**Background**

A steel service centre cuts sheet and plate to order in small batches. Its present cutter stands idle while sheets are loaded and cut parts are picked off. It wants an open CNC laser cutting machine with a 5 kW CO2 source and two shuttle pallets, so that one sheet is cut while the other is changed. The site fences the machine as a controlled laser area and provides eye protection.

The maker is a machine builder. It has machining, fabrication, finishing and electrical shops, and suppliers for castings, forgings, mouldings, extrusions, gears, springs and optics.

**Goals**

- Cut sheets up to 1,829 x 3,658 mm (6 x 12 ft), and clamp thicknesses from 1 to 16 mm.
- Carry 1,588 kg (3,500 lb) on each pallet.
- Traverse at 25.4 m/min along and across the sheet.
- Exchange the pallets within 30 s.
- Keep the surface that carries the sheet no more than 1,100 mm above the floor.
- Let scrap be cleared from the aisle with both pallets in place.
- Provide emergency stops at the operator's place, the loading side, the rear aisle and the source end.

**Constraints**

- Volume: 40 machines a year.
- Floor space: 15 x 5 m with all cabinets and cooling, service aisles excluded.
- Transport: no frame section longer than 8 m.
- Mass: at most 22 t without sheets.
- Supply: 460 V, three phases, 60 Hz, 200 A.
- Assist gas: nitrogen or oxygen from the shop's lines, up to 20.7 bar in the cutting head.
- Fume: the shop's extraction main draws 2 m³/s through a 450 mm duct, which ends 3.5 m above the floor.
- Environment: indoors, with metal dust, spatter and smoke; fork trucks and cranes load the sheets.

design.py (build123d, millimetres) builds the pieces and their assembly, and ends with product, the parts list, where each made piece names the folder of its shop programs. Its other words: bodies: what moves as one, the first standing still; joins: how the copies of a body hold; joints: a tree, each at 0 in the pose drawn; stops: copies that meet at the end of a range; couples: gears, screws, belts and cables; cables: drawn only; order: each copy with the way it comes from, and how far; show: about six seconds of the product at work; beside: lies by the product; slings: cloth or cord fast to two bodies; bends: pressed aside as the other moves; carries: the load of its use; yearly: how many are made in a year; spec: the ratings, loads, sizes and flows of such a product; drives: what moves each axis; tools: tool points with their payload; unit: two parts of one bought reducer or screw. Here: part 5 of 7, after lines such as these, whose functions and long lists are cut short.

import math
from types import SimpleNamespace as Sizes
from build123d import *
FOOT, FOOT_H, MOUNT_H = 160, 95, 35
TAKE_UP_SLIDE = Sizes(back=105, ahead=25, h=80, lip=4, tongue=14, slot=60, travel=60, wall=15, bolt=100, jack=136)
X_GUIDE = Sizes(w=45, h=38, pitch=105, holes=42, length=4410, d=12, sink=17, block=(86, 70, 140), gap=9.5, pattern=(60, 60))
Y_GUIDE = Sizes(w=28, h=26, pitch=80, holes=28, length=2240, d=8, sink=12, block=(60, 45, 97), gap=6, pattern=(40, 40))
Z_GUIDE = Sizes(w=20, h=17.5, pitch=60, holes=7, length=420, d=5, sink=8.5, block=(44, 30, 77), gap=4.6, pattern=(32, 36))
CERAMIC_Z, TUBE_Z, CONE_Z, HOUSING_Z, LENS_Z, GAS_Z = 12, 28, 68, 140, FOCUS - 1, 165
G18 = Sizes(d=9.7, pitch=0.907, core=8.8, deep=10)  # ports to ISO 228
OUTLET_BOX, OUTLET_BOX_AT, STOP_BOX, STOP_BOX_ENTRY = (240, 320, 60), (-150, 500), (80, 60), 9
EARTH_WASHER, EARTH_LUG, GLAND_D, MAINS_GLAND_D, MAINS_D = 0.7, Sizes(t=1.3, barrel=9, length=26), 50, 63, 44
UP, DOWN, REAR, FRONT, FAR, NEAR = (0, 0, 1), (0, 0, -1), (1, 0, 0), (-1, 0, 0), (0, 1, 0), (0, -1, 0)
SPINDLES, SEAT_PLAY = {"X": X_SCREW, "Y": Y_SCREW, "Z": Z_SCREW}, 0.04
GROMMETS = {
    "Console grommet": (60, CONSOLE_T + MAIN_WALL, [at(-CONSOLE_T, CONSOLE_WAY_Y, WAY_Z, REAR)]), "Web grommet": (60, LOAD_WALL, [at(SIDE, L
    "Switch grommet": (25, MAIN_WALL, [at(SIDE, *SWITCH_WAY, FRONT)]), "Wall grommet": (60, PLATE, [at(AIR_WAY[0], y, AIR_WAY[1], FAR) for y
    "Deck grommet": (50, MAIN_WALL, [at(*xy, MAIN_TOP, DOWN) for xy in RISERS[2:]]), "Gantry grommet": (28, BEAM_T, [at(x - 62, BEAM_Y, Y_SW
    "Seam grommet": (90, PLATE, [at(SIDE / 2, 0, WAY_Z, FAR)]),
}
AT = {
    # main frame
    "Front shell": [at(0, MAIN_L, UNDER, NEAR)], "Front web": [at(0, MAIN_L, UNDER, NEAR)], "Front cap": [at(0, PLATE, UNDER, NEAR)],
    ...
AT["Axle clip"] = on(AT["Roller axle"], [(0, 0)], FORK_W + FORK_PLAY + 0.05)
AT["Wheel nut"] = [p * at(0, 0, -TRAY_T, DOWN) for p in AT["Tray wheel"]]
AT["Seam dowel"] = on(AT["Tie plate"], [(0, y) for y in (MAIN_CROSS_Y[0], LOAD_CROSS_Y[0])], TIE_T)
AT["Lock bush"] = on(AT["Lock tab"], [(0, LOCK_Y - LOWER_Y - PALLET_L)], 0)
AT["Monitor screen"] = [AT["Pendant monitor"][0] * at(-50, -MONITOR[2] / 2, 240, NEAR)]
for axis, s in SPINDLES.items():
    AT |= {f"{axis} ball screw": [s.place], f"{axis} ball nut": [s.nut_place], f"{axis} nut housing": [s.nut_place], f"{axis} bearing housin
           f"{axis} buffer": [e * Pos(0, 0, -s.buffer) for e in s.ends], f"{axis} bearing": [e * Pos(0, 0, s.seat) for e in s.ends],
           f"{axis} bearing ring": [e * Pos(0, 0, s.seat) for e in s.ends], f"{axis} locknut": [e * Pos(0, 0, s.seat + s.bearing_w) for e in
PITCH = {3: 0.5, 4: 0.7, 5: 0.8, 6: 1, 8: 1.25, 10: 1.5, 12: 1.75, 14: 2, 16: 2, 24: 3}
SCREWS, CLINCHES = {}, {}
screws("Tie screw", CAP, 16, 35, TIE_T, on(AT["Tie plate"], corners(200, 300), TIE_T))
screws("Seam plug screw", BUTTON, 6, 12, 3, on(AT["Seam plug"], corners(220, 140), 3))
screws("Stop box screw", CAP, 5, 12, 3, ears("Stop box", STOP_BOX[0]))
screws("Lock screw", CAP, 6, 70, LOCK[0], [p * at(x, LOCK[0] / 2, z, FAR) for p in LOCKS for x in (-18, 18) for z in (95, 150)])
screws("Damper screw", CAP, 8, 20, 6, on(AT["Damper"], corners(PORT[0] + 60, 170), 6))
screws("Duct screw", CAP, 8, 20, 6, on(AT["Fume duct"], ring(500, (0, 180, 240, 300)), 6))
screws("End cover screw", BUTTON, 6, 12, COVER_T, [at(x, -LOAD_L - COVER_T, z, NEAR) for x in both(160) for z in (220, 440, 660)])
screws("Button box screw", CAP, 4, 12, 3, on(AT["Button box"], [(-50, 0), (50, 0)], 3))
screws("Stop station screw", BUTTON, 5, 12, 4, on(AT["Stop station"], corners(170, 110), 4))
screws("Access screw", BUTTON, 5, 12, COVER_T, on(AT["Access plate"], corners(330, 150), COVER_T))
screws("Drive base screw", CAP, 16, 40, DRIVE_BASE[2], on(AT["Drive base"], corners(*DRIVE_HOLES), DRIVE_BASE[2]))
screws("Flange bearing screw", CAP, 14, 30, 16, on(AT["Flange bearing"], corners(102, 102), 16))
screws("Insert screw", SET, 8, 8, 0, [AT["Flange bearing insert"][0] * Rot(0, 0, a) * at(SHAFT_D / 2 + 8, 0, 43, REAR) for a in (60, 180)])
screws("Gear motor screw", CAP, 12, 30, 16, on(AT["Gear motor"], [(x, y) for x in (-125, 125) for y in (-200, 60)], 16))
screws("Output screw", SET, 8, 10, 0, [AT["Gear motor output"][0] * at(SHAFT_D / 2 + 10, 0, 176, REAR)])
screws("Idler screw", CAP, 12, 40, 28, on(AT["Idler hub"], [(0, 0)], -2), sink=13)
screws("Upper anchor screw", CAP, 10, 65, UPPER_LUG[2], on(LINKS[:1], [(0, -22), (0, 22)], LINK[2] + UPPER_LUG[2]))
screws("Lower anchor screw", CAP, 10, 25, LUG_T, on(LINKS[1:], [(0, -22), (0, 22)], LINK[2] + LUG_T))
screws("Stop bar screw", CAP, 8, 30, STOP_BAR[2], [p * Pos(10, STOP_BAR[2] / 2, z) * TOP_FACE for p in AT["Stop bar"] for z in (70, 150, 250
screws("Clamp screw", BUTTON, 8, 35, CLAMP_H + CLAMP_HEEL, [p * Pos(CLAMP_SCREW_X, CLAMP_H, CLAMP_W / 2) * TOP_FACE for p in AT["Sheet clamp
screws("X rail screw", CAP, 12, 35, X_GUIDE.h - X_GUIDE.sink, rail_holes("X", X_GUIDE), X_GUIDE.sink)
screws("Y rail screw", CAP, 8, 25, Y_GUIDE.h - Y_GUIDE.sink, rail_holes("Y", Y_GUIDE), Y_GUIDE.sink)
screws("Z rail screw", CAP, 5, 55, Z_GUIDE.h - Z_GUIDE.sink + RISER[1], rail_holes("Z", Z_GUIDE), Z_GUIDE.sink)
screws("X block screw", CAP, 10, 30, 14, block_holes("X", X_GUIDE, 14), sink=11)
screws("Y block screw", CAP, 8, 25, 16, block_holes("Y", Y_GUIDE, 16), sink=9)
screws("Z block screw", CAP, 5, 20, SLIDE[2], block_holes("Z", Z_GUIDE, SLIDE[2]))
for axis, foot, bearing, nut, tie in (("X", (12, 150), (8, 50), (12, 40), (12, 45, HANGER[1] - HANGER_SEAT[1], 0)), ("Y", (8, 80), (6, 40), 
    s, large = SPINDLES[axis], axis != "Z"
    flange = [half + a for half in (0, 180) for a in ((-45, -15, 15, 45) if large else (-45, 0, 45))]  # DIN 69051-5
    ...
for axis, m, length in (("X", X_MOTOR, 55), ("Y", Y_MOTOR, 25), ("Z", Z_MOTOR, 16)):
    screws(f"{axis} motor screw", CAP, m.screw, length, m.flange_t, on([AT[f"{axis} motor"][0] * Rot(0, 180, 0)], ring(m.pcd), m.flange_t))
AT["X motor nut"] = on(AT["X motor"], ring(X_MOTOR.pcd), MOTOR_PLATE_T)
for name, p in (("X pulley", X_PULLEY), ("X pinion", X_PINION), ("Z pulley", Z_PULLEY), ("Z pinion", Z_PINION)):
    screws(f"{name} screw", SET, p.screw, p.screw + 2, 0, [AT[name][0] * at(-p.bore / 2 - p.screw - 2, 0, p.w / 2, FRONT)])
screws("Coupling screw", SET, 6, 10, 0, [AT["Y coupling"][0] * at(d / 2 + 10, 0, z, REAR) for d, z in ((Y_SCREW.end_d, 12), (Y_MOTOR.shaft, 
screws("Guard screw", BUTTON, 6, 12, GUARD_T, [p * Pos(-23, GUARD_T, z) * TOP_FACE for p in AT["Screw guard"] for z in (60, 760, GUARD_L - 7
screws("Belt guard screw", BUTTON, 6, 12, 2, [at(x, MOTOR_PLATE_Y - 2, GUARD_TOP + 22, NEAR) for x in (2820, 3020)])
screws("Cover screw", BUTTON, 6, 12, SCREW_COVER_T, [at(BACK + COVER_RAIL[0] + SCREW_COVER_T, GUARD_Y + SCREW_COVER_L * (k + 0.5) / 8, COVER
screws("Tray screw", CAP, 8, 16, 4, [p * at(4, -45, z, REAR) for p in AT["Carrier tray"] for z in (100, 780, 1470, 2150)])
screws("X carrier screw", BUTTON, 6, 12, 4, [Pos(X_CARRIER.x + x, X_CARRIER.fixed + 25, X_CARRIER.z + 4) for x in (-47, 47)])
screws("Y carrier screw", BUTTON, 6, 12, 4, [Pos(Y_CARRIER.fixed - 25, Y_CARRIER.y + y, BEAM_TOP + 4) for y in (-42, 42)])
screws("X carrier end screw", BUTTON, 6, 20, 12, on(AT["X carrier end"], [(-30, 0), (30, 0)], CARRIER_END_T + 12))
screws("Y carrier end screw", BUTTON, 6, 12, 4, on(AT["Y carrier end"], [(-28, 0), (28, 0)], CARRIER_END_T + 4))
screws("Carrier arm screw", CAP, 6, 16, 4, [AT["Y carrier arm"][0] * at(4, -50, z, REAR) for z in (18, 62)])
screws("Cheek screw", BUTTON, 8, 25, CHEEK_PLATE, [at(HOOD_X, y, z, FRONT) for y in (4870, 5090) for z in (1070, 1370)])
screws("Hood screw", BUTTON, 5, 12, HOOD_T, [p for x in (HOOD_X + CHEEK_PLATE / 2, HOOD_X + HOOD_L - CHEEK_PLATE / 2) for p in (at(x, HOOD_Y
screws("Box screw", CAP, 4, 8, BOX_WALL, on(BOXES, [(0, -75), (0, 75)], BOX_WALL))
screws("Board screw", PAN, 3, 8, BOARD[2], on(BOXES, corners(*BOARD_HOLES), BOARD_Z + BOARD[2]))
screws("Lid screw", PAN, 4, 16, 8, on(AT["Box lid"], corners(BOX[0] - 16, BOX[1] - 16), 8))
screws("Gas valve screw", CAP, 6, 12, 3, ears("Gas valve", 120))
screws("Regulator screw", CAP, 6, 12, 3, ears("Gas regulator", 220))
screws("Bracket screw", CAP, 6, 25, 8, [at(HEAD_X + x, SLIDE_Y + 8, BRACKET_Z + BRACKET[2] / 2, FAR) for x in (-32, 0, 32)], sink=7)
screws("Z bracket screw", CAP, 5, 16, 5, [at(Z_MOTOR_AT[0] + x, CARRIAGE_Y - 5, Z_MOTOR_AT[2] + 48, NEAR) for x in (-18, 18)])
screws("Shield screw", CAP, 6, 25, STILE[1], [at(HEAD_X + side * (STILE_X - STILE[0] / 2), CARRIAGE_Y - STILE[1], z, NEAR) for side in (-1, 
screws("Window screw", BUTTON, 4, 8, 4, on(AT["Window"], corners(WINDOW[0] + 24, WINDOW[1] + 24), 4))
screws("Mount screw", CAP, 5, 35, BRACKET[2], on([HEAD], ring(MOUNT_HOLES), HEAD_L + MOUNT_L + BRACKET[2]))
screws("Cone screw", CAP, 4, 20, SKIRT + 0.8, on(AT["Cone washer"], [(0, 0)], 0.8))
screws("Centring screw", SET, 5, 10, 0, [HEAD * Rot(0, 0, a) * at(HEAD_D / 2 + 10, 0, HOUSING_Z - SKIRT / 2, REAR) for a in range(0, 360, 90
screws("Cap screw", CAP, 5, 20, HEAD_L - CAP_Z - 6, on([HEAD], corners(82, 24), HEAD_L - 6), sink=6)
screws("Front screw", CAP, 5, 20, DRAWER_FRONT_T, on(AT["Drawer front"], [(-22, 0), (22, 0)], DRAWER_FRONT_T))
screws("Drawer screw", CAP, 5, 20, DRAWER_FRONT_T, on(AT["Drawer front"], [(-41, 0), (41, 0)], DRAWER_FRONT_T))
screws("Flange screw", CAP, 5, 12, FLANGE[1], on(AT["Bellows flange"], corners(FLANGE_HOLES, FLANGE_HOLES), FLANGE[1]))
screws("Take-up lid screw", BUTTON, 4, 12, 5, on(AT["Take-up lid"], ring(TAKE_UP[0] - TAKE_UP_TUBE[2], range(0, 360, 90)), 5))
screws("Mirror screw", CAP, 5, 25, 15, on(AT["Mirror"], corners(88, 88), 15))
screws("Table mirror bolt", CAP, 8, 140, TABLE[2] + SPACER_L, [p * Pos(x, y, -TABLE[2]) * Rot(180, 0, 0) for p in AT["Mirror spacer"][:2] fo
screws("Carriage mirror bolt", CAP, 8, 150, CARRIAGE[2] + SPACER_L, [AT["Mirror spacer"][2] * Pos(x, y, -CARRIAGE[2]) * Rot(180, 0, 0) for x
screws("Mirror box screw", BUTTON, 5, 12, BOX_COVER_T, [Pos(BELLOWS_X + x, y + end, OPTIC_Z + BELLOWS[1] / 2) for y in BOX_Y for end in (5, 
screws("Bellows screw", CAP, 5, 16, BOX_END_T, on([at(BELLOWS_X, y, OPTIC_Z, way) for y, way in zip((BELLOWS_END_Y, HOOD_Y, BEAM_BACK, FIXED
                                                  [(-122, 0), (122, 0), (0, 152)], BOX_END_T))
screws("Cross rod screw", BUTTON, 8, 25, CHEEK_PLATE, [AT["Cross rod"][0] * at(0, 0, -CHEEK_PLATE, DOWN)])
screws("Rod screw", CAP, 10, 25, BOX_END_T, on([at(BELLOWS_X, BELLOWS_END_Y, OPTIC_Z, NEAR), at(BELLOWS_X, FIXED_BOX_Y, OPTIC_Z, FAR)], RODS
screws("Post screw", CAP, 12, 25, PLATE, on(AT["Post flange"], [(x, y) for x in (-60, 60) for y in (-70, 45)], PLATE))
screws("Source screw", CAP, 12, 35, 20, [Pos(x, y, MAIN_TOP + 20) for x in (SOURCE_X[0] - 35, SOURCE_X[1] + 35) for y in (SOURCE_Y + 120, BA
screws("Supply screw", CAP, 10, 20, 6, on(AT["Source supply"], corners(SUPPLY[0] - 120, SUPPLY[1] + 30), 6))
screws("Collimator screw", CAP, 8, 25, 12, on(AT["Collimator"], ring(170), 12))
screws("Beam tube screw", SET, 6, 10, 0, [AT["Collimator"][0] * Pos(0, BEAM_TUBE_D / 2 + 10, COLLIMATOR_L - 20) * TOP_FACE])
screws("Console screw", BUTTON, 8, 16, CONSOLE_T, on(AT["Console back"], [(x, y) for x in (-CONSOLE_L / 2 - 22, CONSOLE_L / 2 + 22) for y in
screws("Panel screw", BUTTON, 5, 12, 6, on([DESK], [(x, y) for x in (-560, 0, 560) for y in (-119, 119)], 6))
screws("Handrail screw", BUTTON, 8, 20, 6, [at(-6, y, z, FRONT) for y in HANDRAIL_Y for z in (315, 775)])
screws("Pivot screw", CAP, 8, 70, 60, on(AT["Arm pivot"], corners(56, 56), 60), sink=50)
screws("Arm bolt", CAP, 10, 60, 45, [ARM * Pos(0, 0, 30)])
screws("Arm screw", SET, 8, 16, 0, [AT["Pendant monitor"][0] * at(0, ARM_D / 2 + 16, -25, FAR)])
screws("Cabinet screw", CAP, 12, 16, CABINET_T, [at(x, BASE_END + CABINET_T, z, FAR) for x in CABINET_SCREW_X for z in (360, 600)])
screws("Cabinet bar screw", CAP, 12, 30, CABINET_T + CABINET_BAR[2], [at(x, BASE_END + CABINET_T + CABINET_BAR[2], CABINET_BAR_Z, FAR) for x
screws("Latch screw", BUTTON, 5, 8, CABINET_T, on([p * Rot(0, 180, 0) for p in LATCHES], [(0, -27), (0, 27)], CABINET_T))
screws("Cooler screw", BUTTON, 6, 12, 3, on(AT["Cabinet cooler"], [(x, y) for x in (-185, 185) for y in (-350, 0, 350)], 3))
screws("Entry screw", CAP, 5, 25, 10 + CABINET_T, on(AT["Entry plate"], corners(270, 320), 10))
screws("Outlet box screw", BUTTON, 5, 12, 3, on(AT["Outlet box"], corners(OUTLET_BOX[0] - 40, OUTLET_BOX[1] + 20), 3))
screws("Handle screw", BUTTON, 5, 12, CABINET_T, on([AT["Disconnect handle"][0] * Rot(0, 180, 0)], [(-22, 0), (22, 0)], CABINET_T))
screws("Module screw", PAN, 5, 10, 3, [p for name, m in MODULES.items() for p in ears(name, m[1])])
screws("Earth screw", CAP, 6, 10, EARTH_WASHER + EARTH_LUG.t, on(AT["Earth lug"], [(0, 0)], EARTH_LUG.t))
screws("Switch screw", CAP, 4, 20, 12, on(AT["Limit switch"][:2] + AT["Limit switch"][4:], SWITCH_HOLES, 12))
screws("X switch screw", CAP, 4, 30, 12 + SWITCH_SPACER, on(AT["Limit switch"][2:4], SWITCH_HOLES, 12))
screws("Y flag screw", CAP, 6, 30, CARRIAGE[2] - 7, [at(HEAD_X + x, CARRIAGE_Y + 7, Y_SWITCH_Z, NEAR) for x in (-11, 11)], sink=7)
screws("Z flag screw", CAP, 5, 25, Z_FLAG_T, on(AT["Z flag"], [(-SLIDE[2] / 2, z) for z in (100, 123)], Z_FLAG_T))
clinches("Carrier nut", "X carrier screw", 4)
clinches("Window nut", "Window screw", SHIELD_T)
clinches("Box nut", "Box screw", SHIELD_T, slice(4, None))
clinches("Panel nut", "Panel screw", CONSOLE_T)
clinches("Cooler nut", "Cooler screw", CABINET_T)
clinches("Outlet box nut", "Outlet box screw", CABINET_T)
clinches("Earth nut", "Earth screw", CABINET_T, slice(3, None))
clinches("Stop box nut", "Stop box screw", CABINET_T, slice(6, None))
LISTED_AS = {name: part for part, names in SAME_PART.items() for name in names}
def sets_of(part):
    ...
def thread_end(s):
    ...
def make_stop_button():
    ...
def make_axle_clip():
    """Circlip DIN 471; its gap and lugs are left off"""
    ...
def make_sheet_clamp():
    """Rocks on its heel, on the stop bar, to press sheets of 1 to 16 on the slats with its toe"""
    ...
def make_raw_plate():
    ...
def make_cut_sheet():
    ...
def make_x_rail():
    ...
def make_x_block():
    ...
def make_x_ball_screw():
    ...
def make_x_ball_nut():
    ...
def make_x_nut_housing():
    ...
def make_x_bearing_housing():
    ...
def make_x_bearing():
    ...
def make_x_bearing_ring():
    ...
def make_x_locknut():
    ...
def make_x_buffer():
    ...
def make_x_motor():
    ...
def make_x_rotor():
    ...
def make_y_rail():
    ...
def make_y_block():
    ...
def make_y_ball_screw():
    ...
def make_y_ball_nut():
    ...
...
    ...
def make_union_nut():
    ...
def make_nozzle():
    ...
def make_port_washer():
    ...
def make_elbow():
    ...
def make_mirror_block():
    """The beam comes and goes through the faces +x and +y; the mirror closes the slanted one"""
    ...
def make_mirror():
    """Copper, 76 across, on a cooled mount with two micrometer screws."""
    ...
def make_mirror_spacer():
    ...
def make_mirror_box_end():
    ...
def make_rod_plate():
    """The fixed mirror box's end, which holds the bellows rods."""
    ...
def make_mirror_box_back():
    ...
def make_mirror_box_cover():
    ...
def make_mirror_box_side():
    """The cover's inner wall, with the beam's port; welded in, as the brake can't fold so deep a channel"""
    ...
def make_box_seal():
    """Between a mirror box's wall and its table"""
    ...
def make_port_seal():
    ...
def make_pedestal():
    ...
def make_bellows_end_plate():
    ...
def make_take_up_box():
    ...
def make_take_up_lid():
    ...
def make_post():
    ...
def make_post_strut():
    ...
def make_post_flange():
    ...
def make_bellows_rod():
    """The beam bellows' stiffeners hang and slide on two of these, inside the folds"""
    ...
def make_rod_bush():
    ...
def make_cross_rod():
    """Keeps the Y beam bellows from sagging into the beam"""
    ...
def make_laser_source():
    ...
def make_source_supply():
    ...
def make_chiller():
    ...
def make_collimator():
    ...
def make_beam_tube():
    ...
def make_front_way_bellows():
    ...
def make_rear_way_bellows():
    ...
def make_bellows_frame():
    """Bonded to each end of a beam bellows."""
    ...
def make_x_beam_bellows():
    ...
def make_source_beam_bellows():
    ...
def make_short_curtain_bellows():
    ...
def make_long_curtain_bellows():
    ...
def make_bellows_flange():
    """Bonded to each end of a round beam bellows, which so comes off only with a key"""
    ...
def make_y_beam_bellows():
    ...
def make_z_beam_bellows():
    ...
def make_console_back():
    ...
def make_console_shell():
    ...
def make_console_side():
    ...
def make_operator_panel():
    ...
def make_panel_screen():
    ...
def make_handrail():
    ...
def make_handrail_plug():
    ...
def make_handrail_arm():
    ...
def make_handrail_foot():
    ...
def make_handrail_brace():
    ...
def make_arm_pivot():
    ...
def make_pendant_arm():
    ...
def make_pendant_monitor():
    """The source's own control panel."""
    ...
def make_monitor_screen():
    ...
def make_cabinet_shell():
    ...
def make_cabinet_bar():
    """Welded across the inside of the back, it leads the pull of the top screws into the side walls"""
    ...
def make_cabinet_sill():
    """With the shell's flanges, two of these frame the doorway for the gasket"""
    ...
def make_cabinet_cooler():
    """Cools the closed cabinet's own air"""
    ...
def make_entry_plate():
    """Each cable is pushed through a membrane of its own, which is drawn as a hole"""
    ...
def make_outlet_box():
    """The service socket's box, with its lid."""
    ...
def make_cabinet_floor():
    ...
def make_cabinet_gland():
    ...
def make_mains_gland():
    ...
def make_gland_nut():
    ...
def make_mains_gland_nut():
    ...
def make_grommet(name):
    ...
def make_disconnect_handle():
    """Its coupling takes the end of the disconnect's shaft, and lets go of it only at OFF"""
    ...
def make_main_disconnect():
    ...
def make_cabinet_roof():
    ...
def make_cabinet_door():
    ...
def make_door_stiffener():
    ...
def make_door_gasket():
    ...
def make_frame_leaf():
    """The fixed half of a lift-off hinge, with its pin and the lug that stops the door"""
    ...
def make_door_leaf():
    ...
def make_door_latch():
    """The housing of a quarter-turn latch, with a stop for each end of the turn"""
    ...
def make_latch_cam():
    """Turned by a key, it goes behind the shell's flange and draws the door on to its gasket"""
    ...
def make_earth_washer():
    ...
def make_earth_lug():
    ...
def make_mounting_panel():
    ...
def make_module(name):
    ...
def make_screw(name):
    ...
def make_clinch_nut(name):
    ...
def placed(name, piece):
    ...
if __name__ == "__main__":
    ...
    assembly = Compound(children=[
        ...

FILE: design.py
        *placed("Sheet clamp", make_sheet_clamp()),  # Sheet clamp
        *placed("Raw plate", make_raw_plate()),  # Raw plate
        *placed("Cut sheet", make_cut_sheet()),  # Cut sheet
        *placed("X seat", make_x_seat()),  # X seat
        *placed("X rail", make_x_rail()),  # X rail
        *placed("X block", make_x_block()),  # X block
        *placed("X pad", make_x_pad()),  # X pad
        *placed("Y pad", make_y_pad()),  # Y pad
        *placed("X nut spacer", make_x_nut_spacer()),  # X nut spacer
        *placed("Y nut spacer", make_y_nut_spacer()),  # Y nut spacer
        *placed("X motor plate", make_x_motor_plate()),  # X motor plate
        *placed("X motor", make_x_motor()),  # X motor
        *placed("X rotor", make_x_rotor()),  # X rotor
        *placed("X pulley", make_x_pulley()),  # X pulley
        *placed("X pinion", make_x_pinion()),  # X pinion
        *placed("X belt", make_x_belt()),  # X belt
        *placed("Screw guard", make_screw_guard()),  # Screw guard
        *placed("Guard end", make_guard_end()),  # Guard end
        *placed("Screw cover", make_screw_cover()),  # Screw cover
        *placed("Cover rail", make_cover_rail()),  # Cover rail
        *placed("Slot lip", make_slot_lip()),  # Slot lip
        *placed("Belt guard", make_belt_guard()),  # Belt guard
        *placed("Belt guard end", make_belt_guard_end()),  # Belt guard end
        *placed("Way end", make_way_end()),  # Way end
        *placed("Carrier tray", make_carrier_tray()),  # Carrier tray
        *placed("X carrier", make_x_carrier()),  # X carrier
        *placed("Gantry channel", make_gantry_channel()),  # Gantry channel
        *placed("Gantry back", make_gantry_back()),  # Gantry back
        *placed("Gantry rib", make_gantry_rib()),  # Gantry rib
        *placed("Gantry end", make_gantry_end()),  # Gantry end
        *placed("Gantry motor end", make_gantry_motor_end()),  # Gantry motor end
        *placed("Saddle", make_saddle()),  # Saddle
        *placed("Apron", make_apron()),  # Apron
        *placed("Y seat", make_y_seat()),  # Y seat
        *placed("Y rail", make_y_rail()),  # Y rail
        *placed("Y block", make_y_block()),  # Y block
        *placed("Mirror table", make_mirror_table()),  # Mirror table
        *placed("Pedestal table", make_pedestal_table()),  # Pedestal table
        *placed("Table plug", make_table_plug()),  # Table plug
        *placed("Pedestal plug", make_pedestal_plug()),  # Pedestal plug
        *placed("Curtain track", make_curtain_track()),  # Curtain track
        *placed("Gusset", make_gusset()),  # Gusset
        *placed("Hanger", make_hanger()),  # Hanger
        *placed("X carrier arm", make_x_carrier_arm()),  # X carrier arm
        *placed("X carrier end", make_x_carrier_end()),  # X carrier end
        *placed("Y motor", make_y_motor()),  # Y motor
        *placed("Y rotor", make_y_rotor()),  # Y rotor
        *placed("Y coupling", make_y_coupling()),  # Y coupling
        *placed("Y carrier", make_y_carrier()),  # Y carrier
        *placed("Hood", make_hood()),  # Hood
        *placed("Front cheek", make_front_cheek()),  # Front cheek
        *placed("Rear cheek", make_rear_cheek()),  # Rear cheek
        *placed("Name plate", make_name_plate()),  # Name plate
        *placed("Junction box", make_junction_box()),  # Junction box
        *placed("Box lid", make_box_lid()),  # Box lid
        *placed("Switch board", make_switch_board()),  # Switch board
        *placed("Terminal block", make_terminal_block()),  # Terminal block
        *placed("Height sensor board", make_height_sensor_board()),  # Height sensor board
        *placed("Gas valve", make_gas_valve()),  # Gas valve
        *placed("Gas regulator", make_gas_regulator()),  # Gas regulator
        *placed("Carriage plate", make_carriage_plate()),  # Carriage plate
        *placed("Y carrier arm", make_y_carrier_arm()),  # Y carrier arm
        *placed("Y carrier end", make_y_carrier_end()),  # Y carrier end
        *placed("Z riser", make_z_riser()),  # Z riser
        *placed("Z rail", make_z_rail()),  # Z rail
        *placed("Z block", make_z_block()),  # Z block
        *placed("Z motor bracket", make_z_motor_bracket()),  # Z motor bracket
        *placed("Z motor", make_z_motor()),  # Z motor
        *placed("Z rotor", make_z_rotor()),  # Z rotor
        *placed("Z pulley", make_z_pulley()),  # Z pulley
        *placed("Z pinion", make_z_pinion()),  # Z pinion
        *placed("Z belt", make_z_belt()),  # Z belt
        *placed("Z slide", make_z_slide()),  # Z slide
        *placed("Head bracket", make_head_bracket()),  # Head bracket
        *placed("Shield", make_shield()),  # Shield
        *placed("Shield frame", make_shield_frame()),  # Shield frame
        *placed("Shield stile", make_shield_stile()),  # Shield stile
        *placed("Window", make_window()),  # Window
        *placed("Collision mount", make_collision_mount()),  # Collision mount
        *placed("Lens housing", make_lens_housing()),  # Lens housing
        *placed("Housing cap", make_housing_cap()),  # Housing cap
        *placed("Lens drawer", make_lens_drawer()),  # Lens drawer
        *placed("Drawer front", make_drawer_front()),  # Drawer front
        *placed("Cone washer", make_cone_washer()),  # Cone washer
        *placed("Lens", make_lens()),  # Lens
        *placed("Lens ring", make_lens_ring()),  # Lens ring
        *placed("Head seal", make_head_seal()),  # Head seal
        *placed("Drawer seal", make_drawer_seal()),  # Drawer seal
        *placed("Head cone", make_head_cone()),  # Head cone
        *placed("Focus tube", make_focus_tube()),  # Focus tube
        *placed("Focus locknut", make_focus_locknut()),  # Focus locknut
        *placed("Focus seal", make_focus_seal()),  # Focus seal
        *placed("Ceramic seal", make_ceramic_seal()),  # Ceramic seal
        *placed("Ceramic", make_ceramic()),  # Ceramic
        *placed("Union nut", make_union_nut()),  # Union nut
        *placed("Nozzle", make_nozzle()),  # Nozzle
        *placed("Port washer", make_port_washer()),  # Port washer
        *placed("Gas fitting", make_elbow()),  # Gas fitting
        *placed("Hose fitting", make_elbow()),  # Hose fitting
        *placed("Purge fitting", make_elbow()),  # Purge fitting
        *placed("Mirror block", make_mirror_block()),  # Mirror block
        *placed("Mirror", make_mirror()),  # Mirror
        *placed("Mirror spacer", make_mirror_spacer()),  # Mirror spacer
        *placed("Mirror box end", make_mirror_box_end()),  # Mirror box end
        *placed("Rod plate", make_rod_plate()),  # Rod plate
        *placed("Mirror box back", make_mirror_box_back()),  # Mirror box back
        *placed("Mirror box cover", make_mirror_box_cover()),  # Mirror box cover
        *placed("Mirror box side", make_mirror_box_side()),  # Mirror box side
        *placed("Box seal", make_box_seal()),  # Box seal
        *placed("Port seal", make_port_seal()),  # Port seal
        *placed("Bellows flange", make_bellows_flange()),  # Bellows flange
        *placed("Pedestal", make_pedestal()),  # Pedestal
        *placed("Bellows end plate", make_bellows_end_plate()),  # Bellows end plate
        *placed("Take-up box", make_take_up_box()),  # Take-up box
        *placed("Take-up lid", make_take_up_lid()),  # Take-up lid
        *placed("Post", make_post()),  # Post
        *placed("Post strut", make_post_strut()),  # Post strut
        *placed("Post flange", make_post_flange()),  # Post flange
        *placed("Bellows rod", make_bellows_rod()),  # Bellows rod
        *placed("Cross rod", make_cross_rod()),  # Cross rod
        *placed("Rod bush", make_rod_bush()),  # Rod bush
        *placed("Laser source", make_laser_source()),  # Laser source
        *placed("Source supply", make_source_supply()),  # Source supply
        *placed("Chiller", make_chiller()),  # Chiller
        *placed("Collimator", make_collimator()),  # Collimator
        *placed("Beam tube", make_beam_tube()),  # Beam tube
        *placed("Console back", make_console_back()),  # Console back
        *placed("Console shell", make_console_shell()),  # Console shell
        *placed("Console side", make_console_side()),  # Console side
        *placed("Operator panel", make_operator_panel()),  # Operator panel
        *placed("Panel screen", make_panel_screen()),  # Panel screen
        *placed("Stop button", make_stop_button()),  # Stop button
        *placed("Handrail", make_handrail()),  # Handrail
        *placed("Handrail arm", make_handrail_arm()),  # Handrail arm
        *placed("Handrail foot", make_handrail_foot()),  # Handrail foot
        *placed("Handrail brace", make_handrail_brace()),  # Handrail brace
        *placed("Handrail plug", make_handrail_plug()),  # Handrail plug
        *placed("Arm pivot", make_arm_pivot()),  # Arm pivot
        *placed("Pendant arm", make_pendant_arm()),  # Pendant arm
        *placed("Pendant monitor", make_pendant_monitor()),  # Pendant monitor
        *placed("Cabinet shell", make_cabinet_shell()),  # Cabinet shell
        *placed("Cabinet floor", make_cabinet_floor()),  # Cabinet floor
        *placed("Cabinet roof", make_cabinet_roof()),  # Cabinet roof
        *placed("Cabinet door", make_cabinet_door()),  # Cabinet door
        *placed("Cabinet sill", make_cabinet_sill()),  # Cabinet sill
        *placed("Cabinet bar", make_cabinet_bar()),  # Cabinet bar
        *placed("Door stiffener", make_door_stiffener()),  # Door stiffener
        *placed("Door gasket", make_door_gasket()),  # Door gasket
        *placed("Frame leaf", make_frame_leaf()),  # Frame leaf
        *placed("Door leaf", make_door_leaf()),  # Door leaf
        *placed("Door latch", make_door_latch()),  # Door latch
        *placed("Latch cam", make_latch_cam()),  # Latch cam
        *placed("Cabinet cooler", make_cabinet_cooler()),  # Cabinet cooler
        *placed("Entry plate", make_entry_plate()),  # Entry plate
        *placed("Outlet box", make_outlet_box()),  # Outlet box
        *placed("Mains gland", make_mains_gland()),  # Mains gland
        *placed("Mains gland nut", make_mains_gland_nut()),  # Mains gland nut
        *placed("Mounting panel", make_mounting_panel()),  # Mounting panel
        *placed("Earth washer", make_earth_washer()),  # Earth washer
        *placed("Earth lug", make_earth_lug()),  # Earth lug
        *placed("Disconnect handle", make_disconnect_handle()),  # Disconnect handle
        *placed("Cabinet gland", make_cabinet_gland()),  # Cabinet gland
        *placed("Gland nut", make_gland_nut()),  # Gland nut
        *placed("Console grommet", make_grommet("Console grommet")),  # Console grommet
        *placed("Web grommet", make_grommet("Web grommet")),  # Web grommet
        *placed("Switch grommet", make_grommet("Switch grommet")),  # Switch grommet
        *placed("Wall grommet", make_grommet("Wall grommet")),  # Wall grommet
        *placed("Deck grommet", make_grommet("Deck grommet")),  # Deck grommet
        *placed("Gantry grommet", make_grommet("Gantry grommet")),  # Gantry grommet
        *placed("Seam grommet", make_grommet("Seam grommet")),  # Seam grommet
        *placed("X amplifier", make_module("X amplifier")),  # X amplifier
        *placed("Y amplifier", make_module("Y amplifier")),  # Y amplifier
        *placed("Z amplifier", make_module("Z amplifier")),  # Z amplifier
        *placed("Pallet inverter", make_module("Pallet inverter")),  # Pallet inverter
        *placed("CNC rack", make_module("CNC rack")),  # CNC rack
        *placed("Breaker bank", make_module("Breaker bank")),  # Breaker bank
        *placed("Contactor", make_module("Contactor")),  # Contactor
        *placed("Safety relay", make_module("Safety relay")),  # Safety relay
        *placed("Power supply", make_module("Power supply")),  # Power supply
        *placed("Terminal rail", make_module("Terminal rail")),  # Terminal rail
        *placed("Main disconnect", make_main_disconnect()),  # Main disconnect
        *placed("Laser contactor", make_module("Laser contactor")),  # Laser contactor
        *placed("Laser breakers", make_module("Laser breakers")),  # Laser breakers
        *placed("Control transformer", make_module("Control transformer")),  # Control transformer
        *placed("Limit switch", make_limit_switch()),  # Limit switch
        *placed("Switch spacer", make_switch_spacer()),  # Switch spacer
        *placed("Y flag", make_y_flag()),  # Y flag
        *placed("Z flag", make_z_flag()),  # Z flag
        *placed("Bellows frame", make_bellows_frame()),  # Bellows frame
        *placed("Axle clip", make_axle_clip()),  # Axle clip
        *placed("Monitor screen", make_monitor_screen()),  # Monitor screen
        *placed("X ball screw", make_x_ball_screw()),  # X ball screw
        *placed("X ball nut", make_x_ball_nut()),  # X ball nut
        *placed("X nut housing", make_x_nut_housing()),  # X nut housing
        *placed("X bearing housing", make_x_bearing_housing()),  # X bearing housing
        *placed("X buffer", make_x_buffer()),  # X buffer
        *placed("X bearing", make_x_bearing()),  # X bearing
        *placed("X bearing ring", make_x_bearing_ring()),  # X bearing ring
        *placed("X locknut", make_x_locknut()),  # X locknut
        *placed("Y ball screw", make_y_ball_screw()),  # Y ball screw
        *placed("Y ball nut", make_y_ball_nut()),  # Y ball nut
        *placed("Y nut housing", make_y_nut_housing()),  # Y nut housing
        *placed("Y bearing housing", make_y_bearing_housing()),  # Y bearing housing
        *placed("Y buffer", make_y_buffer()),  # Y buffer
        *placed("Y bearing", make_y_bearing()),  # Y bearing
        *placed("Y bearing ring", make_y_bearing_ring()),  # Y bearing ring
        *placed("Y locknut", make_y_locknut()),  # Y locknut
        *placed("Z ball screw", make_z_ball_screw()),  # Z ball screw
        *placed("Z ball nut", make_z_ball_nut()),  # Z ball nut
        *placed("Z nut housing", make_z_nut_housing()),  # Z nut housing
        *placed("Z bearing housing", make_z_bearing_housing()),  # Z bearing housing
        *placed("Z buffer", make_z_buffer()),  # Z buffer
        *placed("Z bearing", make_z_bearing()),  # Z bearing
        *placed("Z bearing ring", make_z_bearing_ring()),  # Z bearing ring
        *placed("Z locknut", make_z_locknut()),  # Z locknut
        *placed("Tie screw", make_screw("Tie screw")),  # Tie screw
        *placed("Lock screw", make_screw("Lock screw")),  # Lock screw
        *placed("Damper screw", make_screw("Damper screw")),  # Damper screw
        *placed("Button box screw", make_screw("Button box screw")),  # Button box screw
        *placed("Drive base screw", make_screw("Drive base screw")),  # Drive base screw
        *placed("Flange bearing screw", make_screw("Flange bearing screw")),  # Flange bearing screw
        *placed("Insert screw", make_screw("Insert screw")),  # Insert screw
        *placed("Gear motor screw", make_screw("Gear motor screw")),  # Gear motor screw
        *placed("Output screw", make_screw("Output screw")),  # Output screw
        *placed("Idler screw", make_screw("Idler screw")),  # Idler screw
        *placed("Upper anchor screw", make_screw("Upper anchor screw")),  # Upper anchor screw
        *placed("Lower anchor screw", make_screw("Lower anchor screw")),  # Lower anchor screw
        *placed("Stop bar screw", make_screw("Stop bar screw")),  # Stop bar screw
        *placed("Clamp screw", make_screw("Clamp screw")),  # Clamp screw
        *placed("X rail screw", make_screw("X rail screw")),  # X rail screw
        *placed("Y rail screw", make_screw("Y rail screw")),  # Y rail screw
        *placed("Z rail screw", make_screw("Z rail screw")),  # Z rail screw
        *placed("X block screw", make_screw("X block screw")),  # X block screw
        *placed("Y block screw", make_screw("Y block screw")),  # Y block screw
        *placed("X housing screw", make_screw("X housing screw")),  # X housing screw
        *placed("X bearing screw", make_screw("X bearing screw")),  # X bearing screw
        *placed("X nut screw", make_screw("X nut screw")),  # X nut screw
        *placed("X drive screw", make_screw("X drive screw")),  # X drive screw
        *placed("Y housing screw", make_screw("Y housing screw")),  # Y housing screw
        *placed("Y bearing screw", make_screw("Y bearing screw")),  # Y bearing screw
        *placed("Y nut screw", make_screw("Y nut screw")),  # Y nut screw
        *placed("Y drive screw", make_screw("Y drive screw")),  # Y drive screw
        *placed("Z housing screw", make_screw("Z housing screw")),  # Z housing screw
        *placed("Z bearing screw", make_screw("Z bearing screw")),  # Z bearing screw
        *placed("Z nut screw", make_screw("Z nut screw")),  # Z nut screw
        *placed("X motor screw", make_screw("X motor screw")),  # X motor screw
        *placed("Y motor screw", make_screw("Y motor screw")),  # Y motor screw
        *placed("X motor nut", make_x_motor_nut()),  # X motor nut
        *placed("X pulley screw", make_screw("X pulley screw")),  # X pulley screw
        *placed("X pinion screw", make_screw("X pinion screw")),  # X pinion screw
        *placed("Z pulley screw", make_screw("Z pulley screw")),  # Z pulley screw
        *placed("Z pinion screw", make_screw("Z pinion screw")),  # Z pinion screw
        *placed("Coupling screw", make_screw("Coupling screw")),  # Coupling screw
        *placed("Cover screw", make_screw("Cover screw")),  # Cover screw
        *placed("Tray screw", make_screw("Tray screw")),  # Tray screw
        *placed("X carrier end screw", make_screw("X carrier end screw")),  # X carrier end screw
        *placed("Carrier arm screw", make_screw("Carrier arm screw")),  # Carrier arm screw
        *placed("Cheek screw", make_screw("Cheek screw")),  # Cheek screw
        *placed("Box screw", make_screw("Box screw")),  # Box screw
        *placed("Board screw", make_screw("Board screw")),  # Board screw
        *placed("Lid screw", make_screw("Lid screw")),  # Lid screw
        *placed("Gas valve screw", make_screw("Gas valve screw")),  # Gas valve screw
        *placed("Bracket screw", make_screw("Bracket screw")),  # Bracket screw
        *placed("Shield screw", make_screw("Shield screw")),  # Shield screw
        *placed("Window screw", make_screw("Window screw")),  # Window screw
        *placed("Mount screw", make_screw("Mount screw")),  # Mount screw
        *placed("Cone screw", make_screw("Cone screw")),  # Cone screw
        *placed("Centring screw", make_screw("Centring screw")),  # Centring screw
        *placed("Cap screw", make_screw("Cap screw")),  # Cap screw
        *placed("Flange screw", make_screw("Flange screw")),  # Flange screw
        *placed("Take-up lid screw", make_screw("Take-up lid screw")),  # Take-up lid screw
        *placed("Mirror screw", make_screw("Mirror screw")),  # Mirror screw
        *placed("Table mirror bolt", make_screw("Table mirror bolt")),  # Table mirror bolt
        *placed("Carriage mirror bolt", make_screw("Carriage mirror bolt")),  # Carriage mirror bolt
        *placed("Bellows screw", make_screw("Bellows screw")),  # Bellows screw
        *placed("Cross rod screw", make_screw("Cross rod screw")),  # Cross rod screw
        *placed("Rod screw", make_screw("Rod screw")),  # Rod screw
        *placed("Post screw", make_screw("Post screw")),  # Post screw
        *placed("Source screw", make_screw("Source screw")),  # Source screw
        *placed("Supply screw", make_screw("Supply screw")),  # Supply screw
        *placed("Beam tube screw", make_screw("Beam tube screw")),  # Beam tube screw
        *placed("Console screw", make_screw("Console screw")),  # Console screw
        *placed("Panel screw", make_screw("Panel screw")),  # Panel screw
        *placed("Handrail screw", make_screw("Handrail screw")),  # Handrail screw
        *placed("Pivot screw", make_screw("Pivot screw")),  # Pivot screw
        *placed("Arm bolt", make_screw("Arm bolt")),  # Arm bolt
        *placed("Arm screw", make_screw("Arm screw")),  # Arm screw
        *placed("Cabinet screw", make_screw("Cabinet screw")),  # Cabinet screw
        *placed("Latch screw", make_screw("Latch screw")),  # Latch screw
        *placed("Module screw", make_screw("Module screw")),  # Module screw
        *placed("Earth screw", make_screw("Earth screw")),  # Earth screw
        *placed("Switch screw", make_screw("Switch screw")),  # Switch screw
        *placed("X switch screw", make_screw("X switch screw")),  # X switch screw
        *placed("Y flag screw", make_screw("Y flag screw")),  # Y flag screw
        *placed("Carrier nut", make_clinch_nut("Carrier nut")),  # Carrier nut
        *placed("Window nut", make_clinch_nut("Window nut")),  # Window nut
        *placed("Panel nut", make_clinch_nut("Panel nut")),  # Panel nut
        *placed("Front way bellows", make_front_way_bellows()),  # Front way bellows
        *placed("Rear way bellows", make_rear_way_bellows()),  # Rear way bellows
        *placed("X beam bellows", make_x_beam_bellows()),  # X beam bellows
        *placed("Source beam bellows", make_source_beam_bellows()),  # Source beam bellows
        *placed("Short curtain bellows", make_short_curtain_bellows()),  # Short curtain bellows
        *placed("Long curtain bellows", make_long_curtain_bellows()),  # Long curtain bellows
        *placed("Y beam bellows", make_y_beam_bellows()),  # Y beam bellows
        *placed("Z beam bellows", make_z_beam_bellows()),  # Z beam bellows
    ])

# ---------------------------------------------------------------- product

CREAM, GREY, DARK, BLACK, BARE, ALU = "#dcd9c8 paint", "#8b8b7c paint", "#4b423d paint", "black paint", "steel", "aluminium"
S235, S355, DC01, C45, AL6061 = "mild steel S235", "structural steel S355", "steel DC01", "steel C45", "aluminium 6061-T6"
MADE = [
    (S235, CREAM, ["Front shell", "Front web", "Front cap", "Front rib", "Rear shell", "Rear cap", "Rear rib", "Cross member", "Seam member", "Drive member", "Drive base", "Floor plate", "End wall", "Deck plate",
                   "Base wall", "Base shell", "Base end", "Foot", "Tie plate", "Load front shell", "Load rear shell", "Load web", "Load rib", "Load cap", "Seam cap", "Bearing cheek", "Motor cheek",
                   "Idler post", "Rail post", "Tray stop", "Cover rail", "X motor plate", "Way end", "Mirror table", "Pedestal table", "Front cheek", "Rear cheek", "Mirror box end", "Rod plate", "Mirror box back", "Pedestal", "Bellows end plate",
                   "Take-up box", "Take-up lid", "Post", "Post strut", "Post flange", "Arm pivot", "Carrier tray", "Cabinet bar", "Door stiffener"]),
    (DC01, CREAM, ["End cover", "Access plate", "Hood", "Mirror box cover", "Mirror box side", "Console back", "Console shell", "Console side", "Cabinet shell", "Cabinet floor", "Cabinet roof", "Cabinet sill", "Cabinet door", "Mounting panel"]),
    (DC01, GREY, ["Screw guard", "Guard end", "Screw cover", "Belt guard", "Belt guard end"]), (DC01, "#6f7376 paint", ["Shield"]), (S235, "#6f7376 paint", ["Shield frame", "Shield stile"]),
    (S235, GREY, ["Handrail", "Handrail arm", "Handrail foot", "Handrail brace", "Pendant arm"]),
    (S235, "#3d4240 paint", ["Rear web", "Main track beam", "Load track beam", "Pallet stop", "Scrap tray", "Tray end", "Tray rib", "Ridge cap", "Seam baffle"]),
    (S235, DARK, ["Stop tube", "Pallet tube", "Skirt tube", "Tube cap", "Skirt cap", "End tube", "Tie tube", "Comb", "Roller fork", "Upper lug", "Lock tab", "Pallet flag"]), (S355, DARK, ["Lower lug", "Lug foot"]),
    (S235, BLACK, ["Pocket liner", "Gantry channel", "Gantry back", "Gantry rib", "Gantry end", "Gantry motor end", "Curtain track", "Saddle", "Apron", "Gusset", "Hanger", "X carrier arm", "Y carrier arm", "Z motor bracket"]),
    (S235, BARE, ["Slat", "X seat", "Y seat", "X pad", "Y pad", "Main chain rail", "Load chain rail", "X nut spacer", "Y nut spacer"]), (S355, BARE, ["Main track", "Load track"]),
    (S235, "blackened steel", ["Stop bar", "X bearing housing", "X nut housing", "Switch spacer", "Y flag", "Z flag", "Take-up slide", "Take-up clamp"]), (C45, "blackened steel", ["Drive shaft", "Roller axle", "Sheet clamp"]),
    ("stainless steel 304", "stainless steel", ["Bellows rod", "Cross rod"]),
    (AL6061, ALU, ["Y bearing housing", "Y nut housing", "Z bearing housing", "Z nut housing", "Carriage plate", "Z riser", "Z slide", "Head bracket", "Mirror block", "Mirror spacer", "Beam tube",
                   "Lens housing", "Housing cap", "Lens drawer", "Drawer front", "Head cone", "Focus tube"]),
    ("aluminium 5052-H32", ALU, ["Name plate", "Bellows frame", "Bellows flange"]), ("brass C360", "brass", ["Lens ring", "Union nut"]), ("copper", "copper", ["Nozzle"]), ("acrylic", "#5d6468 plastic", ["Window"]),
    ("FR4", "green", ["Switch board", "Height sensor board"]),
]


def thread(d, pitch, z0, z1, male=True):
    return {"male": male, "d": d, "pitch": pitch, "from": [0, 0, z0], "to": [0, 0, z1]}

def tapped(piece, *sets, within=400):
    """The tapped holes of a bought piece, for the screws that lie nearest its first copy."""
    found = []
    for name in sets:
        s = SCREWS[name]
        for place in AT[name]:
            gaps = [(place.position - home.position).length for home in AT[piece]]
            if gaps[0] == min(gaps) < within:
                ends = [(AT[piece][0].inverse() * place * Pos(0, 0, -z)).position for z in (s.grip, thread_end(s))]
                found.append({"male": False, "d": s.d, "pitch": PITCH[s.d], "from": list(ends[0]), "to": list(ends[1])})
    return found


def bought(what, finish=BARE, kg=None, material="steel", threads=(), **more):
    return {"bought": what, "finish": finish, "material": material, **({"grams": round(1000 * kg)} if kg else {}), **({"threads": list(threads)} if threads else {}), **more}


def bellows(what, finish="black fabric", **more):
    return bought(f"{what}, coated flame-resistant fabric on stiffeners", finish, material="fabric", **more)


GEAR_MOTOR, PANEL_UNIT = "shaft-mounted gear motor 460 V 1.5 kW, 40:1, with brake", "CNC operator panel 24 V 40 W with screen and keys"
SHOT_PIN, LATCH = "shot pin air cylinder 32 x 35, double acting, with valve 24 V 2 W and end sensors", "quarter-turn latch for a square key"
PENDANT, ENCLOSURE, IDLER = "laser control pendant 24 V 30 W with screen and keys", "die-cast junction box 150 x 190 x 128", "idler sprocket 12B, 23 teeth, on a ball bearing"
BOUGHT = {
    "Levelling mount": bought("levelling mount M24, foot 140, 8 t", "zinc steel", threads=[thread(24, 3, MOUNT_H - 2, MOUNT_H + 55)]),
    "Pallet buffer": bought("rubber buffer 40 x 30, M10", "black rubber", material="rubber NR", threads=[thread(10, 1.5, 0, -16)]),
    "Damper": bought("louvre damper 800 x 140 with air cylinder", "zinc steel", 9), "Fume duct": bought("spiral duct 450 with bend and flange", "zinc steel", 45),
    "Tray wheel": bought("steel wheel 100 on a ball bearing and stud M12, 250 kg", "zinc steel", 0.9, threads=[thread(12, PITCH[12], 0, -17)]),
    "Wheel nut": {"bought": "ISO4032 M12"}, "Take-up bolt": {"bought": f"ISO4017 M12x{TAKE_UP_SLIDE.bolt}"}, "Cone washer": {"bought": "ISO7089 M4"},
    "Seam dowel": bought("dowel pin ISO 8735 20 m6 x 40"), "Seam plug": bought("heavy-duty connector set on a hatch plate, 24 poles, 500 V 16 A", "grey paint", 1.8, "aluminium A380"),
    "Lock cylinder": bought(SHOT_PIN, ALU, 1.1, AL6061), "Lock pin": bought(SHOT_PIN), "Lock bush": bought("hardened bush DIN 179 A 15 x 22 x 16"),
    "Stop box": bought("surface box for one stop button", "yellow plastic", 0.2, "PC", [thread(22, 1.5, STOP_BOX[1], STOP_BOX[1] - 20, False)]),
    "Slot lip": bought("way wiper lip 45 x 2, cut to length", "black rubber", material="rubber NBR"),
    "Button box": bought("corded push-button box 24 V, three buttons", "light grey plastic", 0.6, "ABS"),
    "Stop station": bought("sunken stop button housing", CREAM, 0.6, threads=[thread(22, 1.5, -20, -24, False)]),
    "Stop button": bought("emergency stop button 22, two contacts, 24 V 6 A", "red plastic", 0.08, "PA6", [thread(22, 1.5, 0, -20)]),
    "Earth washer": bought("serrated lock washer DIN 6798 A 6.4", "zinc steel"), "Earth lug": bought("crimp ring lug M6, 16 mm2", "copper", material="copper"),
    "Cord gland": {"bought": "GLAND M12"}, "Cabinet gland": bought("cable gland M50 x 1.5, clamping 21 to 35", "brass", material="brass", threads=[thread(GLAND_D, 1.5, 0, -15)]),
    "Gland nut": bought("gland locknut M50 x 1.5", "brass", material="brass", threads=[thread(GLAND_D, 1.5, 0, 8, False)]),
    "Mains gland": bought("cable gland M63 x 1.5, clamping 34 to 48", "brass", material="brass", threads=[thread(MAINS_GLAND_D, 1.5, 0, -15)]),
    "Mains gland nut": bought("gland locknut M63 x 1.5", "brass", material="brass", threads=[thread(MAINS_GLAND_D, 1.5, 0, 8, False)]),
    "Frame leaf": bought("weld-on lift-off hinge 20 x 80, pin half with stop", CREAM), "Door leaf": bought("weld-on lift-off hinge 20 x 80, socket half", CREAM),
    "Door gasket": bought("self-adhesive door gasket 35 x 6, closed-cell EPDM foam", "black rubber", material="foam"),
    "Door latch": bought(LATCH, "zinc steel", threads=tapped("Door latch", "Latch screw")), "Latch cam": bought(LATCH, "zinc steel"),
    "Cabinet cooler": bought("cabinet air conditioner 1 kW, IP54, 460 V 600 W, with thermostat", CREAM, 38), "Entry plate": bought("cable entry plate with 28 membranes, IP65", "grey plastic", 0.9, "PA6"),
    "Outlet box": bought("service socket 115 V 5 A in a lidded box", CREAM, 2.5),
    "Disconnect handle": bought("lockable disconnect handle with door interlock, IP65", "red plastic", 0.4, "PA6-GF30", tapped("Disconnect handle", "Handle screw")),
    **{name: bought(f"cable grommet for a hole of {d} in a wall of {t}", "black rubber", material="rubber EPDM") for name, (d, t, _) in GROMMETS.items()},
    **{name: {"bought": f"CLINCH M{nut.d}"} for name, nut in CLINCHES.items()},
    "Handrail plug": bought("ribbed plug for tube 30 x 30 x 2", "dark grey plastic", material="TPE"), "Rod bush": bought("flanged bronze bush 25 x 28 x 10 with graphite plugs", "brass", material="phosphor bronze"),
    "X motor nut": bought("serrated flange nut DIN 6923 M12", "zinc steel", threads=[thread(12, PITCH[12], 0, 12, False)]),
    "Flange bearing": bought("flange bearing UCF208", "dark blue paint", 1.6), "Flange bearing insert": bought("flange bearing UCF208", threads=tapped("Flange bearing insert", "Insert screw")),
    "Gear motor": bought(GEAR_MOTOR, "#55626b paint", 58), "Gear motor output": bought(GEAR_MOTOR, threads=tapped("Gear motor output", "Output screw")), "Shaft key": bought("parallel key DIN 6885 A 12 x 8 x 100"),
    "Sprocket": bought("sprocket 12B, 23 teeth, bore 40"), "Sprocket pin": bought("slotted spring pin ISO 8752 12 x 70", material="spring steel"),
    "Idler hub": bought(IDLER), "Idler": bought(IDLER), "Chain": bought("roller chain 12B-1, 623 pitches, from a matched pair", "blackened steel", 13.6),
    "Chain anchor": bought("chain end block 12B with two pins three pitches apart, tapped M10", "blackened steel", threads=tapped("Chain anchor", "Upper anchor screw")),
    "Axle clip": bought("circlip DIN 471 20 x 1.2", "blackened steel", material="spring steel"), "Vee roller": bought("vee track roller 80, bore 20, on needle bearings"), "Flat roller": bought("yoke track roller 80, bore 20, on needle bearings"),
    "Raw plate": bought("steel plate 1524 x 3048 x 10, rusty", "#a8653d paint", material=S235, prop=True), "Cut sheet": bought("steel plate 1524 x 2438 x 10", "#b9a48c paint", material=S235, prop=True),
    "X pulley": bought("toothed pulley 56-8M-50", threads=tapped("X pulley", "X pulley screw")), "X pinion": bought("toothed pulley 28-8M-50, flanged", threads=tapped("X pinion", "X pinion screw")),
    "Z pulley": bought("toothed pulley 24-5M-15, bore 8", ALU, material=AL6061, threads=tapped("Z pulley", "Z pulley screw")),
    "Z pinion": bought("toothed pulley 24-5M-15, flanged, bore 14", ALU, material=AL6061, threads=tapped("Z pinion", "Z pinion screw")),
    "X belt": bought("toothed belt 880-8M-50", "black rubber", material="rubber CR"), "Z belt": bought("toothed belt 375-5M-15", "black rubber", material="rubber CR"),
    "Y coupling": bought("metal bellows coupling 60 N m, bores 22", kg=0.5, threads=tapped("Y coupling", "Coupling screw")),
    "Limit switch": bought("inductive limit switch 24 V 0.2 W, range 8", "yellow plastic", 0.05, "PBT-GF30"),
    "X carrier": bought("cable carrier chain 110 x 50, R130", "black plastic", 5, "PA6"), "Y carrier": bought("cable carrier chain 100 x 40, R85", "black plastic", 2, "PA6"),
    **{name: bought("end bracket for a cable carrier, tapped M6", "zinc steel", threads=tapped(name, f"{name} screw")) for name in ("X carrier end", "Y carrier end")},
    "Junction box": bought(ENCLOSURE, "#e4e2d6 paint", 1.3, "aluminium A380", tapped("Junction box", "Lid screw", "Board screw")), "Box lid": bought(ENCLOSURE, "#e4e2d6 paint", 0.3, "aluminium A380"),
    "Terminal block": bought("terminal block, 10 ways, 600 V 30 A", "grey plastic", 0.3, "PA6"),
    "Gas valve": bought("proportional assist gas valve 25 bar, 24 V 8 W", ALU, 2.5), "Gas regulator": bought("gas and air panel with filters, air dryer, regulators 25 bar, nitrogen-oxygen changeover and damper valves 24 V", "#55626b paint", 14),
    "Collision mount": bought("breakaway head mount M54 x 1 with collision switch", "black paint", 0.7, AL6061, [thread(54, 1, -4, -14), *tapped("Collision mount", "Mount screw")]),
    "Lens": bought("zinc selenide lens 50.8, focal length 190.5", "#e8a020 plastic", 0.1, "glass"), "Head seal": {"bought": "ORING 46x2", "material": "rubber FKM"},
    "Drawer seal": {"bought": "ORING 52x2", "material": "rubber FKM"}, "Focus seal": {"bought": "ORING 28x2", "material": "rubber FKM"}, "Ceramic seal": {"bought": "ORING 18x1.5", "material": "rubber FKM"},
    "Focus locknut": bought("locknut KM7, M35 x 1.5", "blackened steel", threads=[thread(35, 1.5, 0, 8, False)]),
    "Ceramic": bought("ceramic nozzle holder 28, M10 x 1, with sensing contact", "white plastic", 0.02, "ceramic", [thread(10, 1, 0, 10, False)]),
    **{name: bought(f"swivel elbow fitting G1/8, {what}", "brass", material="brass", threads=[thread(G18.d, G18.pitch, 0, -8)]) for name, what in (("Gas fitting", "25 bar"), ("Hose fitting", "for hose 10"), ("Purge fitting", "for hose 8"))},
    "Port washer": bought("sealing ring DIN 7603 A 10 x 14 x 1", "copper", material="copper"),
    "Box seal": bought("self-adhesive strip 4 x 3, closed-cell EPDM foam", "black rubber", material="foam"), "Port seal": bought("self-adhesive ring 64 x 100 x 3, closed-cell EPDM foam", "black rubber", material="foam"),
    **{name: bought(f"sealing plug for a hole of 40 and {n} hoses of 10", "black rubber", material="rubber EPDM") for name, n in (("Table plug", 2), ("Pedestal plug", 3))},
    "Mirror": bought("water-cooled copper mirror 76 on a micrometer mount", "copper", 1.6, "copper"),
    "Laser source": bought("CO2 laser source 5000 W with blower, vacuum pump, shutter and beam dump", "#e6e2d6 paint", 1700, threads=tapped("Laser source", "Collimator screw", within=2000)),
    "Source supply": bought("high-voltage supply for the laser source, 460 V 25 kW, with interlock input", "#e6e2d6 paint", 600), "Chiller": bought("water chiller 50 kW, 460 V 18 kW, two circuits, each with a flow and temperature monitor", "#b8bcb8 paint", 900),
    "Collimator": bought("water-cooled beam collimator with circular polariser", "black paint", 12, AL6061, tapped("Collimator", "Beam tube screw")),
    "Operator panel": bought(PANEL_UNIT, "#b5a48a paint", 12, threads=[{"male": False, "d": 22, "pitch": 1.5, "from": [-500, -60, 6], "to": [-500, -60, -20]}]), "Panel screen": bought(PANEL_UNIT, "#4c4e58 plastic", 0.4, "glass"),
    "Pendant monitor": bought(PENDANT, "#7d9694 paint", 11, threads=tapped("Pendant monitor", "Arm screw", within=100)), "Monitor screen": bought(PENDANT, "#39431c plastic", 0.2, "glass"),
    **{name: bought(what, finish, kg) for name, what, finish, kg in (
        ("X amplifier", "servo amplifier 460 V, 12 A, 36 A peak", "dark grey paint", 7), ("Y amplifier", "servo amplifier 460 V, 5 A, 15 A peak", "dark grey paint", 4),
        ("Z amplifier", "servo amplifier 460 V, 1.5 A, 5 A peak, with brake output", "dark grey paint", 2.5), ("Pallet inverter", "inverter 460 V 2.2 kW with brake output", "dark grey paint", 3),
        ("CNC rack", "32-bit CNC rack with axis, I/O, height and laser cards, 24 V 100 W", ALU, 9), ("Breaker bank", "bank of circuit breakers 480 V, 6 to 125 A, on a 200 A busbar", "white plastic", 2),
        ("Contactor", "safety contactor 460 V 32 A, coil 24 V", "grey plastic", 0.6), ("Safety relay", "two-channel safety relay 24 V", "yellow plastic", 0.3),
        ("Laser contactor", "safety contactor 460 V 125 A with mirror contact, coil 24 V", "grey plastic", 2), ("Laser breakers", "circuit breakers 480 V, 2 x 40 A and 16 A", "white plastic", 1),
        ("Power supply", "power supply 115 V to 24 V 20 A", ALU, 1.3), ("Terminal rail", "terminal rail with earth bar and two fuse terminals for 24 V, 10 A and 4 A", "grey plastic", 0.4),
        ("Main disconnect", "main disconnect switch 600 V 200 A with fuses", "black plastic", 6), ("Control transformer", "control transformer 460 V to 115 V 1.5 kVA, with a block of two secondary fuses, 8 A and 5 A", "blackened steel", 19))},
    "Front way bellows": bellows("front way cover 136 x 80, 430 to 4750 long", "#33383a fabric"), "Rear way bellows": bellows("rear way cover 136 x 80, 430 to 4750 long", "#33383a fabric"),
    "X beam bellows": bellows("beam bellows 280 x 340, extended", "#62665c fabric"), "Source beam bellows": bellows("beam bellows 280 x 340, closed", "#62665c fabric"),
    "Short curtain bellows": bellows("flat way cover 420 with hooks, closed"), "Long curtain bellows": bellows("flat way cover 420 with hooks, extended"),
    "Y beam bellows": bellows("round beam bellows 100 with hangers"), "Z beam bellows": bellows("round beam bellows 74"),
    **{name: {"bought": f"{s.standard} M{s.d}x{s.length}"} for name, s in SCREWS.items()},
}
for axis, g, size, motor, kg in (("X", X_GUIDE, 45, "4 kW, 19 N m", 21), ("Y", Y_GUIDE, 30, "1.5 kW, 7.2 N m", 7), ("Z", Z_GUIDE, 20, "400 W, 1.27 N m, spring-applied brake", 1.6)):
    s = SPINDLES[axis]
    screw, bearing, motor = f"ball screw {s.d} x {s.lead}, preloaded, with long-term lubrication unit", f"flanged angular-contact bearing ZKLF {s.journal} x {s.bearing_d}", f"AC servo motor 460 V {motor}, with encoder"
    ends = [thread(s.journal, s.lock_pitch, face + way * (s.stub - s.lock_w), face + way * s.stub) for face, way in zip(s.faces, (-1, 1))]
    BOUGHT |= {
        f"{axis} rail": bought(f"profile rail, size {size}, {g.length} long"), f"{axis} block": bought(f"ball guide block, size {size}, with wipers and long-term lubrication unit", threads=tapped(f"{axis} block", f"{axis} block screw")),
        f"{axis} ball screw": bought(screw, threads=ends), f"{axis} ball nut": bought(screw), f"{axis} bearing": bought(bearing), f"{axis} bearing ring": bought(bearing),
        f"{axis} locknut": bought(f"precision locknut M{s.journal} x {s.lock_pitch}", "blackened steel", threads=[thread(s.journal, s.lock_pitch, 0, s.lock_w, False)]),
        f"{axis} buffer": bought(f"urethane buffer ring {s.nut_d - 1} x {s.buffer}", "#c8a030 plastic", material="rubber"),
        f"{axis} motor": bought(motor, "black paint", kg), f"{axis} rotor": bought(motor)}
PIECES = {name: {"folder": name.lower().replace(" ", "_").replace("-", "_"), "material": material, "finish": finish} for material, finish, names in MADE for name in names}
PIECES |= {name: piece for name, piece in BOUGHT.items() if name not in LISTED_AS}
GLAND_AT = (AT["Access plate"][0].inverse() * AT["Cord gland"][0]).position
THREADS = {"Housing cap": thread(54, 1, 0, CAP_L - 4, False), "Lens drawer": thread(54, 1, LENS_SEAT + 6, DRAWER_H, False),
           "Lens ring": thread(54, 1, 3, 12), "Head cone": thread(35, 1.5, 0, 26, False), "Focus tube": thread(32, 1, 0, 9), "Union nut": thread(32, 1, 8, 18, False),
           "Nozzle": thread(10, 1, CERAMIC_Z + 2, 20), "Access plate": thread(12, 1.5, 0, 0, False) | {"from": list(GLAND_AT), "to": [GLAND_AT.X, GLAND_AT.Y, 0]}}
for name, planned in THREADS.items():
    PIECES[name]["threads"] = [planned]
PIECES["Focus tube"]["threads"].append(thread(35, 1.5, 18, 54))


def C(name, *numbers):
    """The names of a set's copies: all, or those numbered."""
    part = LISTED_AS.get(name, name)
    sets = sets_of(part)
    before = sum(len(AT[one]) for one in sets[:sets.index(name)])
    return [f"{part}-{before + k}" for k in numbers or range(1, len(AT[name]) + 1)]


def every(*names):
    return [copy for name in names for copy in C(name)]


def share(name, k, of=2):
    """The k-th share of a piece's copies."""
    n = len(AT[name]) // of
    return C(name)[k * n:(k + 1) * n]


def to(copies, others, how="weld"):
    """Joins each copy to each of the others."""
    return [[a, b, how] for a in copies for b in others]


def along(copies, others, how="weld"):
    """Joins the copies in turn, in equal runs, to one of the others each."""
    return [[a, others[k * len(others) // len(copies)], how] for k, a in enumerate(copies)]


def put(copies, way=UP, travel=300):
    return [{"put": copies, "from": list(way), "travel": travel}]


def lead(copies, *moves):
    """The way in, as straight moves from the place outward."""
    return [{"put": copies, "path": [list(move) for move in moves]}]


def drive(name, copies=None, room=40):
    """Screws go in along their axes; those that point one way share a step."""
    ways = {}
    for copy, place in zip(C(name), AT[name]):
        if copies is None or copy in copies:
            ways.setdefault(tuple(round(v, 4) + 0.0 for v in Plane(place).z_dir), []).append(copy)
    return [step for way, some in ways.items() for step in put(some, way, SCREWS[name].length + SCREWS[name].sink + room)]


def group(name, steps, way=UP, travel=1500):
    return [{"group": name, "steps": steps}, *put([f"@{name}"], way, travel)]


def opened(copies):
    """Rings that are spread and let go in their grooves."""
    return [{"put": [copy], "in_place": "opened"} for copy in copies]


def fit(name, copies=None, side=1, travel=30):
    """Nuts, bushes and grommets go in along their axes; side: 1 from where their z points, -1 from behind."""
    return [step for copy, place in zip(C(name), AT[name]) if copies is None or copy in copies for step in put([copy], Plane(place).z_dir * side, travel)]


def earth(k):
    return fit("Earth washer", C("Earth washer", k)) + fit("Earth lug", C("Earth lug", k)) + drive("Earth screw", C("Earth screw", k))


def first(copy):
    return [{"put": [copy]}]


MAIN_CROSS, LOAD_CROSS = C("Seam member", 1) + C("Cross member", 1, 2, 3, 4), C("Seam member", 2) + C("Cross member", 5, 6) + C("Drive member")
MAIN_WEBS, MAIN_SHELLS, LOAD_SHELLS = every("Front web", "Rear web"), every("Front shell", "Rear shell"), every("Load front shell", "Load rear shell")
DECK_SIDES = [C("Stop tube", 1) + C("Pallet tube", 1), C("Stop tube", 2) + C("Pallet tube", 4)]
PALLET_SETS = ["End tube", "Tie tube", "Comb", "Slat", "Roller fork", "Roller axle", "Axle clip", "Vee roller", "Flat roller", "Chain anchor", "Lock tab", "Lock bush", "Stop bar", "Sheet clamp", "Stop bar screw", "Clamp screw"]
TRAY_SETS, TRAY_OUT = ["Scrap tray", "Tray rib", "Tray end", "Tray wheel", "Wheel nut"], 2500


def pallet_joins(k):
    forks, combs = share("Roller fork", k), share("Comb", k)
    legs = DECK_SIDES[1] if k else C("Skirt tube")
    return (to(share("End tube", k) + share("Tie tube", k), DECK_SIDES[k]) + along(combs[::2], DECK_SIDES[k]) + to(combs[1:2], share("End tube", k) + share("Tie tube", k))
            + to(forks[::2], legs[:1]) + to(forks[1::2], legs[1:]) + to(share("Slat", k), combs[::2], "rests"))
